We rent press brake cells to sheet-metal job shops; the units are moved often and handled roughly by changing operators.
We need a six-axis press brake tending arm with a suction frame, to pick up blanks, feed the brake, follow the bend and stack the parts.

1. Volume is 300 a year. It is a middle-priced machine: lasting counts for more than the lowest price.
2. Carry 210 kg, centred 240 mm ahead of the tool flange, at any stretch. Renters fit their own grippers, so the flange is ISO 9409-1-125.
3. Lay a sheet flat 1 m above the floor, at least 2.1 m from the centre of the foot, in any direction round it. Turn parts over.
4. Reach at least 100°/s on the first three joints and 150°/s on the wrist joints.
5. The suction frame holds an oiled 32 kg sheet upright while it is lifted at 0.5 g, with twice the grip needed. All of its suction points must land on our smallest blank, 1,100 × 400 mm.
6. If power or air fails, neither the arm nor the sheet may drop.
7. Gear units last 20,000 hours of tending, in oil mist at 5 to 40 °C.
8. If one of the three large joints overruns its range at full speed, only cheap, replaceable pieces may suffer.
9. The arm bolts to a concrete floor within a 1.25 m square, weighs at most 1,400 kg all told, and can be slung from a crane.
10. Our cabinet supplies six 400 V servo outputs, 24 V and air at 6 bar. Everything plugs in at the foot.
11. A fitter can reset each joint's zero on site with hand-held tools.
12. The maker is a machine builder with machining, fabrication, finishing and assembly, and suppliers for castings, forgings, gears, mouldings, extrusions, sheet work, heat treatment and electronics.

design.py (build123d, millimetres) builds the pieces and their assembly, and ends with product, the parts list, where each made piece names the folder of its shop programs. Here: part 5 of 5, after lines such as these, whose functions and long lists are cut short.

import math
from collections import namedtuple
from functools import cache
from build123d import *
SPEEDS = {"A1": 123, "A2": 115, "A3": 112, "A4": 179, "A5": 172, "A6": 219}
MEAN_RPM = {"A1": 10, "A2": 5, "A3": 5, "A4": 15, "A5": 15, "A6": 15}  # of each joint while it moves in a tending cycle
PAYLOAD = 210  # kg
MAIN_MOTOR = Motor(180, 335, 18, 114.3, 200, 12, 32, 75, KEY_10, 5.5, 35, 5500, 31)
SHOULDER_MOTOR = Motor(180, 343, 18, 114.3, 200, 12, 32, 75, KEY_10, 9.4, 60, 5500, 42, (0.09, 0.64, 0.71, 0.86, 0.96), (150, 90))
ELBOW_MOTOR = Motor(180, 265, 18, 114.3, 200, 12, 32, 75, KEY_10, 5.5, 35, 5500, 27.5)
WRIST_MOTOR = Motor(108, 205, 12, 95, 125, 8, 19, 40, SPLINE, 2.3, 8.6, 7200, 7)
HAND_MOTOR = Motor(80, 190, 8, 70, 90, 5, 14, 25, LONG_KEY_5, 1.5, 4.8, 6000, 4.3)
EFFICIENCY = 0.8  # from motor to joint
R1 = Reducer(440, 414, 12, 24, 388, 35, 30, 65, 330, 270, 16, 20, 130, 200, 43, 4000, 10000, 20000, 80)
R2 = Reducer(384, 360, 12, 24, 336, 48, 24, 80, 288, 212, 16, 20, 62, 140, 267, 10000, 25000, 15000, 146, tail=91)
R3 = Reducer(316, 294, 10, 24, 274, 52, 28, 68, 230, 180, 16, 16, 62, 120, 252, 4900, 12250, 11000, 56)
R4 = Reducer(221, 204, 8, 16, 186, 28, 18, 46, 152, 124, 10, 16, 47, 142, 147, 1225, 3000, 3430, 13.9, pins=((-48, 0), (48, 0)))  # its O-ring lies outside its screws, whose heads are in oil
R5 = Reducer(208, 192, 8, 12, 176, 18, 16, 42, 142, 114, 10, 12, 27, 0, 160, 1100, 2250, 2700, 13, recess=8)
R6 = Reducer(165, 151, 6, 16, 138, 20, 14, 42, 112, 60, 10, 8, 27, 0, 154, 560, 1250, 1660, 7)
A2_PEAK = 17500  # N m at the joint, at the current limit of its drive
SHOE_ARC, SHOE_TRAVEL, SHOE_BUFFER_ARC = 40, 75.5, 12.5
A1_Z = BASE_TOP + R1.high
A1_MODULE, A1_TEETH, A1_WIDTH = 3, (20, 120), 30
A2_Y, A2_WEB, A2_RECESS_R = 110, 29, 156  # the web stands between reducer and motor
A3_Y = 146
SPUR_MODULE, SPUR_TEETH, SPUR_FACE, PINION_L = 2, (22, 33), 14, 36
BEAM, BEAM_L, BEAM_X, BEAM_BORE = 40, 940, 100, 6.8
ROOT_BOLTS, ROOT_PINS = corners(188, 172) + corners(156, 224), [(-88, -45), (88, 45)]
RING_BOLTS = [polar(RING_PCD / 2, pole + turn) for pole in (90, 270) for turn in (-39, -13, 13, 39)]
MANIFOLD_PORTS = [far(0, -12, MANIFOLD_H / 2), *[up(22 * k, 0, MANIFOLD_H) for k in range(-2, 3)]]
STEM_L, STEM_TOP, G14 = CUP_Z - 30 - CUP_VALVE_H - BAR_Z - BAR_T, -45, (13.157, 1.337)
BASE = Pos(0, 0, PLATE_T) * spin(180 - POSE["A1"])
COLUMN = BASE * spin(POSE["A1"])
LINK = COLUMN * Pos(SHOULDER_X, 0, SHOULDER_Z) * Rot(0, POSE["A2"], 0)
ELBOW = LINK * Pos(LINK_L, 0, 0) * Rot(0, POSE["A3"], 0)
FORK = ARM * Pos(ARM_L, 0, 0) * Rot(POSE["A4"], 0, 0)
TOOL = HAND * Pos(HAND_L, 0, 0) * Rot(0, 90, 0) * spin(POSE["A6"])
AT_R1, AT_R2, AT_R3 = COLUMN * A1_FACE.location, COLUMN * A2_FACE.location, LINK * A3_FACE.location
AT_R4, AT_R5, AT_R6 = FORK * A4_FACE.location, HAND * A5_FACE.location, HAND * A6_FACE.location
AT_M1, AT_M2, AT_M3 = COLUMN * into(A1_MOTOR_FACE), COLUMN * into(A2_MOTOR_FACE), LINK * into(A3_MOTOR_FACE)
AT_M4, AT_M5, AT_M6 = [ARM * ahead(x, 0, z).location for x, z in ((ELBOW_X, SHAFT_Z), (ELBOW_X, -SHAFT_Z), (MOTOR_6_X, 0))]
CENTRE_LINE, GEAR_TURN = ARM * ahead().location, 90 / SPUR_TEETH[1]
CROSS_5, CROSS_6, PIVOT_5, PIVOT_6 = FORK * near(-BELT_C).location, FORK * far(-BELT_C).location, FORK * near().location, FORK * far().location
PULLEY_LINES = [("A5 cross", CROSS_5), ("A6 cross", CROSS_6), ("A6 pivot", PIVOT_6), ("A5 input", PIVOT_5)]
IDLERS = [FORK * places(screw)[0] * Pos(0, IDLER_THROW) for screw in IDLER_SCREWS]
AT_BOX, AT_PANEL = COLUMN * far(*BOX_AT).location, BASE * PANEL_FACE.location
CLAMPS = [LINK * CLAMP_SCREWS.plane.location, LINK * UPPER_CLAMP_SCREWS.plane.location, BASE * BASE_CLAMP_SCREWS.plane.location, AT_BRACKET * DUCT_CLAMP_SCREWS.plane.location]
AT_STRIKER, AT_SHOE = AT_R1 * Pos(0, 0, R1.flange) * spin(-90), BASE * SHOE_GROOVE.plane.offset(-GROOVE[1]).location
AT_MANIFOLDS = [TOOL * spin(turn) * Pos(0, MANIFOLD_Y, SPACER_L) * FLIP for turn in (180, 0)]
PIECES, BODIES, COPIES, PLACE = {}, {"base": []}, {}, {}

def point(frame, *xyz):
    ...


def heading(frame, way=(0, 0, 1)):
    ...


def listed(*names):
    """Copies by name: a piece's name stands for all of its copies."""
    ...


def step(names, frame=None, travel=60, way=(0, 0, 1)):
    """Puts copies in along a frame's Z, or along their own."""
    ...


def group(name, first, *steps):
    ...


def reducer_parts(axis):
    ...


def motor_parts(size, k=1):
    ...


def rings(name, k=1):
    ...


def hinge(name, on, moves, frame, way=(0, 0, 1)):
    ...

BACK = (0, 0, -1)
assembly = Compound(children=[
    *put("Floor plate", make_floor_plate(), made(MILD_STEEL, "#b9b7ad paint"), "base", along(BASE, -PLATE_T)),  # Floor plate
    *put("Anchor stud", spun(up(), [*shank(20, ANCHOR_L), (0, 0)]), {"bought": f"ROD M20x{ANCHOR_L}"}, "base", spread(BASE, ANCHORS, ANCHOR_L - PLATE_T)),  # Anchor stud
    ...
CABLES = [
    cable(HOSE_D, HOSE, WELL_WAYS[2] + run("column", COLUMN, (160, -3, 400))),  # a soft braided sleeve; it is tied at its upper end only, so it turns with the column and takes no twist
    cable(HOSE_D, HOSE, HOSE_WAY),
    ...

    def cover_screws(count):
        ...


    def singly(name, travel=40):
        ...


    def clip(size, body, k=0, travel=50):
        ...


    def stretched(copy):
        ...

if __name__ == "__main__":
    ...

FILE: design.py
    def cross_unit(k, housing, shaft, gear, gear_shim, gear_key, gear_clip, *more):
        """A cross shaft takes its first bearing on the press, slides into the cartridge and its seal, and stands on the anvil again for the second bearing and the mitre gear."""
        body, line = PULLEY_LINES[k - 1]
        return [group(f"{body} spindle", shaft, step(rings("Cross bearing", 2 * k - 1), line, 100)),
                group(f"{body} unit", housing, step(f"Shaft seal-{k + 2}"), fit(f"{body} spindle", line, 120, BACK), step(rings("Cross bearing", 2 * k), line),
                      clip(17, body), step(gear_shim, way=BACK), step(gear_key), step(gear, line, way=BACK), clip(gear_clip, body, -1), step(f"Pulley key-{k}"), *more)]

    def sealed(axis, *steps):
        """A reducer with its O-rings stretched into their grooves."""
        return group(f"{axis} unit", reducer_parts(axis), *[stretched(f"{name}-1") for name in (f"{axis} case ring", f"{axis} carrier ring") if name in COPIES], *steps)

    def fit(name, frame, travel, way=(0, 0, 1)):
        return step(f"@{name}", frame, travel, way)

    def earth_steps(k):
        return [step(f"Earth lug-{k}", travel=200), step(f"Lug screw-{k}", travel=200)]

    def clamp_steps(k, *star):
        return [*[step(copy, CLAMPS[k - 1]) for copy in (f"Clamp half-{2 * k - 1}", *star, f"Clamp half-{2 * k}", f"Clamp plate-{k}")], step(f"Clamp screw-{2 * k - 1}, Clamp screw-{2 * k}", travel=120)]

    def holder_steps(name, k):
        return [step(name), step(f"Holder screw-{2 * k - 1}, Holder screw-{2 * k}")]

    def screws_sideways(name, spots, k, lift):
        """Screws or washers that go into their recess from the side, then along the arm."""
        return [{"put": [copy for copy, spot in zip(COPIES[name], spots) if spot[k] * side > 0],
                 "path": [heading(CENTRE_LINE, (0, 0, lift)), heading(CENTRE_LINE, (side * (k == 0), side * (k == 1), 0))]} for side in (-150, 150)]

    def long_shaft_steps(k):
        return [step(f"Shaft seal-{k}", way=BACK), step(rings("Shaft bearing", k)), fit(f"shaft {k}", CENTRE_LINE, 130, BACK), clip(17, f"A{k + 3} rotor"), step(f"Pinion key-{k}", travel=20),
                step(f"Wrist pinion-{k}", CENTRE_LINE), clip(15, f"A{k + 3} rotor"), step(rings("Tip bearing", k))]

    HAND_STEPS = [
        sealed("A6", step(rings("Input bearing"), way=BACK), step("Thrust shim-4", way=BACK), step("Mitre key-4"), step("Mating mitre gear-2", way=BACK), clip(12, "A6 input"), step("Sealing cap")),
        group("hand", "Swing housing", fit("A6 unit", AT_R6, 160), step("A6 case screw"), step("Tool flange"), step("A6 carrier screw"),
              fit("A5 unit", AT_R5, 90), step("A5 case screw"), step(rings("Support bearing")), step("Support seal", way=BACK))]
    WRIST_STEPS = [
        group("tube unit", "Rear cartridge", step(rings("Tube bearing", 1)), step(rings("Tube bearing", 2), way=BACK), step("Drive tube", travel=330), clip(30, "A5 tube", travel=190), step("Tube shim"), step("Tube key-2"),
              step("Tube mitre gear", CENTRE_LINE), clip(30, "A5 tube", 1), step("Inner shaft", travel=360, way=BACK), step(rings("Pilot bearing")), step("Circlip 24", CENTRE_LINE),
              step("Pilot spacer"), step("Thrust shim-1"), step("Mitre key-1", travel=12), step("Small mitre gear-1", CENTRE_LINE), clip(12, "A6 rotor")),
        *cross_unit(1, "Side cartridge-1", "A5 cross shaft", "Cross mitre gear", "Cross shim", "A5 key", 15, stretched("Cartridge ring-1")),
        *cross_unit(2, "Side cartridge-2", "A6 cross shaft-1", "Mating mitre gear-1", "Thrust shim-2", "Mitre key-2", 12, stretched("Cartridge ring-2")),
        *cross_unit(3, "Pivot cartridge", "A6 cross shaft-2", "Small mitre gear-2", "Thrust shim-3", "Mitre key-3", 12),
        group("pulley unit", "Pulley shaft", step(rings("Cross bearing", 7)), clip(17, "A5 input"), step("Input key"), step("Pulley key-4")),
        group("hub unit", "Centring hub", step("Hub seal"), stretched("Cartridge ring-3")),
        *[group(f"idler {k}", f"Idler eccentric-{k}", step(rings("Idler", k)), clip(25, "fork", k - 1)) for k in (1, 2)],
        *[group(f"shaft {k}", f"Long shaft-{k}", step(f"Sleeve-{k}", way=BACK)) for k in (1, 2)],
        group("plate unit", "Motor plate", step("Ring pin"), *long_shaft_steps(1), *long_shaft_steps(2)),
        group("housing unit", "Wrist housing", step("A4 seal", travel=80)),
        group("A6 motor", motor_parts("Hand"), step("Short sleeve"), step("Sleeve set screw")),
        group("wrist", "Fork", fit("tube unit", AT_R4, 240), step(", ".join(COPIES["Cartridge screw"][12:]), travel=80),
              fit("hand", FORK, 220, (1, 0, 0)), fit("hub unit", PIVOT_5, 80), fit("A6 pivot unit", PIVOT_6, 150), step("A5 carrier screw", travel=80),
              fit("pulley unit", PIVOT_5, 120), step("Bearing retainer"), step("Retainer screw"),
              fit("A5 cross unit", CROSS_5, 150), fit("A6 cross unit", CROSS_6, 150), step(", ".join(COPIES["Cartridge screw"][:4])), step(", ".join(COPIES["Cartridge screw"][4:12])),
              *singly("Pulley"), *singly("Plain pulley"), *[clip(15, body) for body, _ in PULLEY_LINES], *map(stretched, COPIES["Belt"]),
              *[move for k, idler in enumerate(IDLERS, 1) for move in (fit(f"idler {k}", idler, 60), step(f"Idler screw-{k}"))],
              fit("A4 unit", AT_R4, 180), step("A4 case screw"), step("Dowel-6, Dowel-7", AT_R4), fit("housing unit", AT_R4, 150), step("A4 carrier washer", travel=90), step("A4 carrier screw", travel=90),
              step("A4 gear key", travel=20), step("A4 gear", AT_R4, 80), clip(42, "A4 input"), {**clip(28, "A5 tube"), "from": heading(AT_R4)},
              step("Tube key-1", travel=20), step("A5 gear", AT_R4, 80), clip(28, "A5 tube", 1), step(rings("Tail bearing"), AT_R4), step("Inner shaft key", travel=20),
              fit("plate unit", AT_R4, 100), step("Plate screw"), fit("A6 motor", AT_R4, 620), step("Hand motor screw", travel=40))]
    ORDER = [
        step("Floor plate"), step("Foot pin"), step("Anchor stud", travel=140), step("Anchor washer", travel=120), step("Anchor nut", travel=120),
        *[sealed(f"A{k}") for k in range(1, 6)],
        group("foot", "Base", step("Cable tube"), step("Edge bush-2"), step("Shoe buffer"), step("Stop shoe"), *earth_steps(1)),
        group("stand", "Column", step("Tube seal", COLUMN, 200), fit("A1 unit", AT_R1, 160), step("A1 case screw", travel=90), step("Striker"), step("Striker screw", travel=90),
              fit("foot", AT_R1, 220), step("A1 carrier screw", travel=200), *clamp_steps(3, "Cable star-1")),
        fit("stand", BASE, 200), step("Foot washer", travel=110), step("Foot bolt", travel=70),
        # With A1 at the middle of its range, the upper clamp is closed on the harness's marks above the well; then it slides into the duct's mouth
        group("duct clamp", "Clamp bracket", *clamp_steps(4, "Cable star-2")), {"put": ["@duct clamp"], "path": [heading(COLUMN, (-170, 0, 0)), heading(COLUMN, (0, 0, 260))]},
        step("Bracket screw", travel=150), step("Edge bush-1"), step("Angled hose grommet"), step("Cable grommet"), step("Hole cap"), *earth_steps(2),
        step("Connector panel"), cover_screws(4), step("Motor connector"), step("Connector screw"), step("Data socket, Air inlet, Earth washer"), step("Earth screw"),
        group("A1 motor", motor_parts("Main"), step("A1 pinion", AT_M1, 80), step("Pinion set screw")), fit("A1 motor", COLUMN, 200), step("A1 motor screw"),
        fit("A2 unit", AT_R2, 150), step("A2 case screw"), step("Input seal-1", travel=170, way=BACK), step(motor_parts("Shoulder"), travel=240, way=BACK), step("A2 motor screw"),
        step("Stop pin", travel=90), step("Stop buffer"), step("Crown plug"),
        step("Converter box"), step("Box screw"), step("Standoff"), step("Converter board"), step("Board screw"),
        group("lid", "Box lid", step("Box socket")), fit("lid", AT_BOX, 60), cover_screws(4),
        group("link", "Link arm", *singly("Blanking screw")[:8], fit("A3 unit", AT_R3, 150), step("A3 case screw"), step("Input seal-2", way=BACK), *earth_steps(3)),
        fit("link", AT_R2, 200), step("A2 carrier screw", travel=90), step(motor_parts("Elbow"), travel=130, way=BACK), step("A3 motor screw"),
        *clamp_steps(1), *clamp_steps(2), step("Rub plate"), cover_screws(2),
        group("elbow", "Elbow housing", *singly("Blanking screw")[8:], step("Elbow stop pin"), step("Elbow buffer"), step("Hose grommet-1"), step("Dowel-1, Dowel-2")),
        fit("elbow", AT_R3, 120), step("A3 carrier screw", travel=230), step("Elbow plug"), *earth_steps(4),
        *HAND_STEPS, *WRIST_STEPS,
        group("forearm", "Arm", step("Root bush", way=BACK), fit("wrist", CENTRE_LINE, 620), *screws_sideways("Wrist washer", RING_BOLTS, 1, -5), *screws_sideways("Wrist screw", RING_BOLTS, 1, -66),
              *[step(motor_parts("Wrist", k), AT_R4, 80) for k in (1, 2)], step("Wrist motor screw")),
        fit("forearm", CENTRE_LINE, 280), *screws_sideways("Arm washer", ROOT_BOLTS, 0, 5), *screws_sideways("Arm screw", ROOT_BOLTS, 0, 51),
        *singly("Gauge cartridge", 25), step("Elbow cover"), cover_screws(6), step("Tool gland"),
        step("Arm cover-1"), cover_screws(7), step("Arm cover-2"), cover_screws(7), step("Wrist cover-1"), cover_screws(10), step("Wrist cover-2"), cover_screws(10),
        step("Air valve"), step("Valve screw", travel=70), *singly("Air fitting")[:2], step("Retractor"), step("Retractor screw", travel=70), step("Neck clamp"), step("Neck screw", travel=70),
        *holder_steps("Hose guide", 1), *holder_steps("Hose holder", 2),
        *singly("Oil plug"),
        group("gripper", "Gripper plate", step("Beam"), step("Slot nut", TOOL, BEAM_L, (0, 1, 0)), step("Beam screw"), step("Cross bar"), step("Bar screw"), *singly("End cap"), *holder_steps("Tube clamp", 3),
              step("Spring stem"), step("Stem nut"), step("Cup valve"), step("Suction cup"), step("Ejector"), step("Ejector screw", travel=90), step("Air tee"), *singly("Air fitting")[2:], step("Manifold"), step("Manifold screw")),
        step("Dowel-3"), group("spacer", "Gripper spacer", step("Dowel-4, Dowel-5")), fit("spacer", TOOL, 60), fit("gripper", TOOL, 120), step("Gripper screw", travel=150),
    ]

    def drive(axis, size, k, m, r, gearing=1, **more):
        """Rated: the lesser of what the motor gives for good, and what the reducer bears for 6000 hours at the joint's mean speed."""
        from_motor = m.torque * abs(gearing) * r.ratio * EFFICIENCY
        return {"joint": axis, "by": [f"{size} motor stator-{k}", f"{size} motor rotor-{k}"], "rated": int(min(from_motor, r.rated * (15 / MEAN_RPM[axis]) ** 0.3)),
                "peak": min(2.5 * from_motor, r.peak), "speed": SPEEDS[axis], "brake": True, **more}

    def reduces(follower, axis, ratio, output="carrier"):
        return {"follows": follower, "drive": axis, "ratio": ratio, "between": [f"{axis} reducer input-1", f"{axis} reducer {output}-1"], "unit": True}

    def flow(bar, bore_d, start, end):
        return {"of": "air", "bar": bar, "in": start, "out": end, "bore": bore_d}

    SIDEWAYS, A1_RATIO, SPUR_RATIO = (0, 1, 0), -A1_TEETH[1] / A1_TEETH[0], -SPUR_TEETH[1] / SPUR_TEETH[0]
    CROSS_SHAFTS, LOAD_CENTRE = listed("A5 cross shaft", "A6 cross shaft", "Pulley shaft"), point(TOOL, 0, 0, 240)
    STOP_PINS = listed("Stop pin", "Elbow stop pin")
    product = {
        "name": "Six-axis press brake tending arm",
        "yearly": 300,
        "pieces": PIECES,
        "bodies": BODIES,

        "joins": [[a, b, "press"] for a, b in [
            ("Cable tube-1", "Base-1"),  # chilled and shrunk in
            ("Foot pin-1", "Floor plate-1"), ("Foot pin-2", "Floor plate-1"), ("Dowel-1", "Elbow housing-1"), ("Dowel-2", "Elbow housing-1"), ("Dowel-3", "Tool flange-1"),
            ("Dowel-4", "Gripper spacer-1"), ("Dowel-5", "Gripper spacer-1"), ("Dowel-6", "A4 reducer carrier-1"), ("Dowel-7", "A4 reducer carrier-1"),
            ("Ring pin-1", "Motor plate-1"), ("Ring pin-2", "Motor plate-1"), *zip(STOP_PINS, ["Column-1"] * 2 + ["Elbow housing-1"] * 2),
            *zip(COPIES["Sleeve"], COPIES["Long shaft"]),  # 75 N m or more, against the motor's peak of 22
            # Seals and grommets are drawn at their fitted size
            ("Tube seal-1", "Column-1"), ("Input seal-1", "Column-1"), ("Input seal-2", "Link arm-1"), ("Shaft seal-1", "Motor plate-1"), ("Shaft seal-2", "Motor plate-1"), ("A4 seal-1", "Wrist housing-1"),
            ("Hose grommet-1", "Elbow housing-1"), ("Angled hose grommet-1", "Column-1"), ("Cable grommet-1", "Column-1"), ("Hole cap-1", "Column-1"),
            ("Edge bush-1", "Cable tube-1"), ("Edge bush-2", "Cable tube-1"), ("Root bush-1", "Arm-1"), ("Sealing cap-1", "A6 reducer carrier-1"),
            *zip(COPIES["Shaft seal"][2:], listed("Side cartridge", "Pivot cartridge")), ("Hub seal-1", "Centring hub-1"), ("Support seal-1", "Swing housing-1"),
            *zip(COPIES["End cap"], COPIES["Beam"] * 2), *zip(listed("Stop buffer", "Elbow buffer"), STOP_PINS), ("Shoe buffer-1", "Base-1"), ("Shoe buffer-2", "Base-1"),
            # The wrist's gears and pulleys are 0.02 tight on ground seats, which hold 35 N m or more against peaks of 10 (A6), 18 (A5) and 26 (A4); their keys clock them and back the fit up.
            # Where a shaft is plugged into the short sleeve or a reducer, its key alone takes the peak, with 55 MPa at most.
            *zip(listed("Tube mitre gear", "Cross mitre gear", "Small mitre gear", "Mating mitre gear"), listed("Drive tube", "A5 cross shaft", "Inner shaft", "A6 cross shaft-2", "A6 cross shaft-1", "A6 reducer input")),
            *zip(listed("Pulley", "Plain pulley"), CROSS_SHAFTS),
            ("Wrist pinion-1", "Long shaft-1"), ("Wrist pinion-2", "Long shaft-2"), ("A4 gear-1", "A4 reducer input-1"), ("A5 gear-1", "Drive tube-1"),
            *[(f"{name} bearing inner ring-{k}", shaft) for k in (1, 2) for name, shaft in (("Shaft", f"Long shaft-{k}"), ("Tip", f"Long shaft-{k}"), ("Tube", "Drive tube-1"))],
            *[(ring, CROSS_SHAFTS[k // 2]) for k, ring in enumerate(COPIES["Cross bearing inner ring"])], ("Pilot bearing inner ring-1", "Inner shaft-1"), ("Tail bearing inner ring-1", "Drive tube-1"),
            ("Input bearing inner ring-1", "A6 reducer input-1"), ("Support bearing outer ring-1", "Swing housing-1")]]
        + [[star, half, "clamp"] for star, half in zip(COPIES["Cable star"], COPIES["Clamp half"][4::2])],
        "joints": [
            hinge("A1", "base", "column", COLUMN * Pos(0, 0, A1_Z)), hinge("A2", "column", "link arm", LINK * Pos(0, A2_Y), SIDEWAYS),
            # The forearm would meet the shoulder at 149; the lug meets its buffer at 146. Folded back over the column, the controller keeps the arm off the floor and the A1 motor.
            hinge("A3", "link arm", "arm", ELBOW * Pos(0, A3_Y), SIDEWAYS),
            hinge("A4", "arm", "fork", AT_R4, BACK), hinge("A5", "fork", "hand", FORK, SIDEWAYS), hinge("A6", "hand", "flange", AT_R6),
            {**hinge("A1 stop", "base", "stop shoe", AT_SHOE), "range": [-SHOE_TRAVEL, SHOE_TRAVEL], "lifts_off": True},  # it lies in its groove, under the reducer's screws
            hinge("A1 gear", "column", "A1 gear", AT_R1, BACK), hinge("A1 rotor", "column", "A1 rotor", AT_M1, BACK),
            hinge("A2 rotor", "column", "A2 rotor", AT_M2), hinge("A3 rotor", "link arm", "A3 rotor", AT_M3, BACK),
            hinge("A4 input", "arm", "A4 input", AT_R4, BACK), hinge("A4 rotor", "arm", "A4 rotor", AT_M4),
            hinge("A5 input", "fork", "A5 input", PIVOT_5), hinge("A5 cross", "fork", "A5 cross", CROSS_5),
            hinge("A5 tube", "fork", "A5 tube", AT_R4, BACK), hinge("A5 rotor", "arm", "A5 rotor", AT_M5),
            hinge("A5 idler", "fork", "A5 idler", IDLERS[0]), hinge("A6 idler", "fork", "A6 idler", IDLERS[1]),
            hinge("A6 input", "hand", "A6 input", AT_R6), hinge("A6 cross", "fork", "A6 cross", CROSS_6),
            # These two are measured from the link that carries their mating gear; their bearings are in the fork and in the arm's motor
            hinge("A6 pivot", "hand", "A6 pivot", PIVOT_6), hinge("A6 rotor", "fork", "A6 rotor", AT_M6)],
        "couples": [
            reduces("A1 gear", "A1", -R1.ratio), {"follows": "A1 rotor", "drive": "A1 gear", "ratio": A1_RATIO, "between": ["A1 pinion-1", "A1 reducer input-1"]},
            reduces("A2 rotor", "A2", R2.ratio), reduces("A3 rotor", "A3", R3.ratio),
            reduces("A4 input", "A4", -R4.ratio, "case"), {"follows": "A4 rotor", "drive": "A4 input", "ratio": SPUR_RATIO, "between": ["Wrist pinion-1", "A4 gear-1"]},
            reduces("A5 input", "A5", -R5.ratio, "case"), {"follows": "A5 cross", "drive": "A5 input", "between": ["Pulley-1", "Plain pulley-2"], "belt": "Belt-1"},
            {"follows": "A5 tube", "drive": "A5 cross", "ratio": 1, "between": ["Tube mitre gear-1", "Cross mitre gear-1"]},
            {"follows": "A5 rotor", "drive": "A5 tube", "ratio": SPUR_RATIO, "between": ["Wrist pinion-2", "A5 gear-1"]},
            reduces("A6 input", "A6", R6.ratio), {"follows": "A6 pivot", "drive": "A6 input", "ratio": -1, "between": ["Small mitre gear-2", "Mating mitre gear-2"]},
            {"follows": "A6 cross", "drive": "A6 pivot", "between": ["Pulley-2", "Plain pulley-1"], "belt": "Belt-2"},
            {"follows": "A6 rotor", "drive": "A6 cross", "ratio": 1, "between": ["Small mitre gear-1", "Mating mitre gear-1"]},
            *[{"follows": f"A{k + 4} idler", "drive": f"A{k + 4} cross", "between": [f"Idler outer ring-{k}", f"Pulley-{k}"], "belt": f"Belt-{k}", "crossed": True} for k in (1, 2)]],  # on the belt's back
        "followers": [{"joint": "A1 stop", "between": ["Stop shoe-1", "Striker-1"], "pushed": True}],
        # There is no counterbalancer: motor and reducer of A2 are rated to hold the full payload at full stretch.
        "drives": [drive("A1", "Main", 1, MAIN_MOTOR, R1, A1_RATIO), drive("A2", "Shoulder", 1, SHOULDER_MOTOR, R2, peak=A2_PEAK), drive("A3", "Elbow", 1, ELBOW_MOTOR, R3),
                   drive("A4", "Wrist", 1, WRIST_MOTOR, R4, SPUR_RATIO), drive("A5", "Wrist", 2, WRIST_MOTOR, R5, SPUR_RATIO, **{"with": "A4"}),
                   drive("A6", "Hand", 1, HAND_MOTOR, R6, **{"with": "A4"})],  # and with A5
        # The payload is the flange's. This gripper is for sheets to 32 kg: upright and lifted at 0.5 g, an oiled one asks 470 N of the 1050 that the ten cups hold in shear.
        "tools": [{"on": "Tool flange-1", "at": LOAD_CENTRE, "payload_kg": PAYLOAD}],
        "cables": CABLES,
        "order": ORDER,
        "show": [{"move": {"A2": 45, "A3": -20, "A5": -25}, "seconds": 1}, {"move": {"A2": 0, "A3": 0, "A5": 0}, "seconds": 0.8},
                 {"move": {"A1": -90, "A2": 21, "A3": -15, "A5": -6}, "seconds": 1.3}, {"move": {"A2": 30, "A3": -32, "A5": -45}, "seconds": 0.9},
                 {"move": {"A1": -45, "A2": 0, "A3": 0, "A4": 180, "A5": -24, "A6": 90}, "seconds": 1.6}, {"move": {"A4": 90, "A5": -130, "A6": 180}, "seconds": 1},
                 {"move": {"A1": 0, "A4": 0, "A5": 0, "A6": 0}, "seconds": 1.4}],
        "stands": False,
        "mounted": listed("Floor plate", "Anchor stud"),  # the studs' 170 in the concrete are left out
        "spec": {
            "grams": 1256000, "volts": 400, "mates": [["Tool flange-1", "PCD 125"]],
            "loads": [{"on": "Tool flange-1", "newtons": round(9.81 * PAYLOAD), "way": [0, 0, -1], "at": LOAD_CENTRE}],
            # The rigid stretches of the air's way, between which it runs in tubes; the last two are under vacuum
            "flows": [flow(6, 7, point(PLACE["Air inlet-1"], 0, 0, 16), point(PLACE["Air inlet-1"], 0, 0, -12)),
                      flow(0.8, 7, *[point(AT_MANIFOLDS[0] * MANIFOLD_PORTS[j].location, 0, 0, -3) for j in (0, 1)]),
                      flow(0.8, 4, point(PLACE["Suction cup-1"], 0, 0, 16), point(PLACE["Spring stem-1"], 0, 0, STEM_TOP + 3))]},
    }
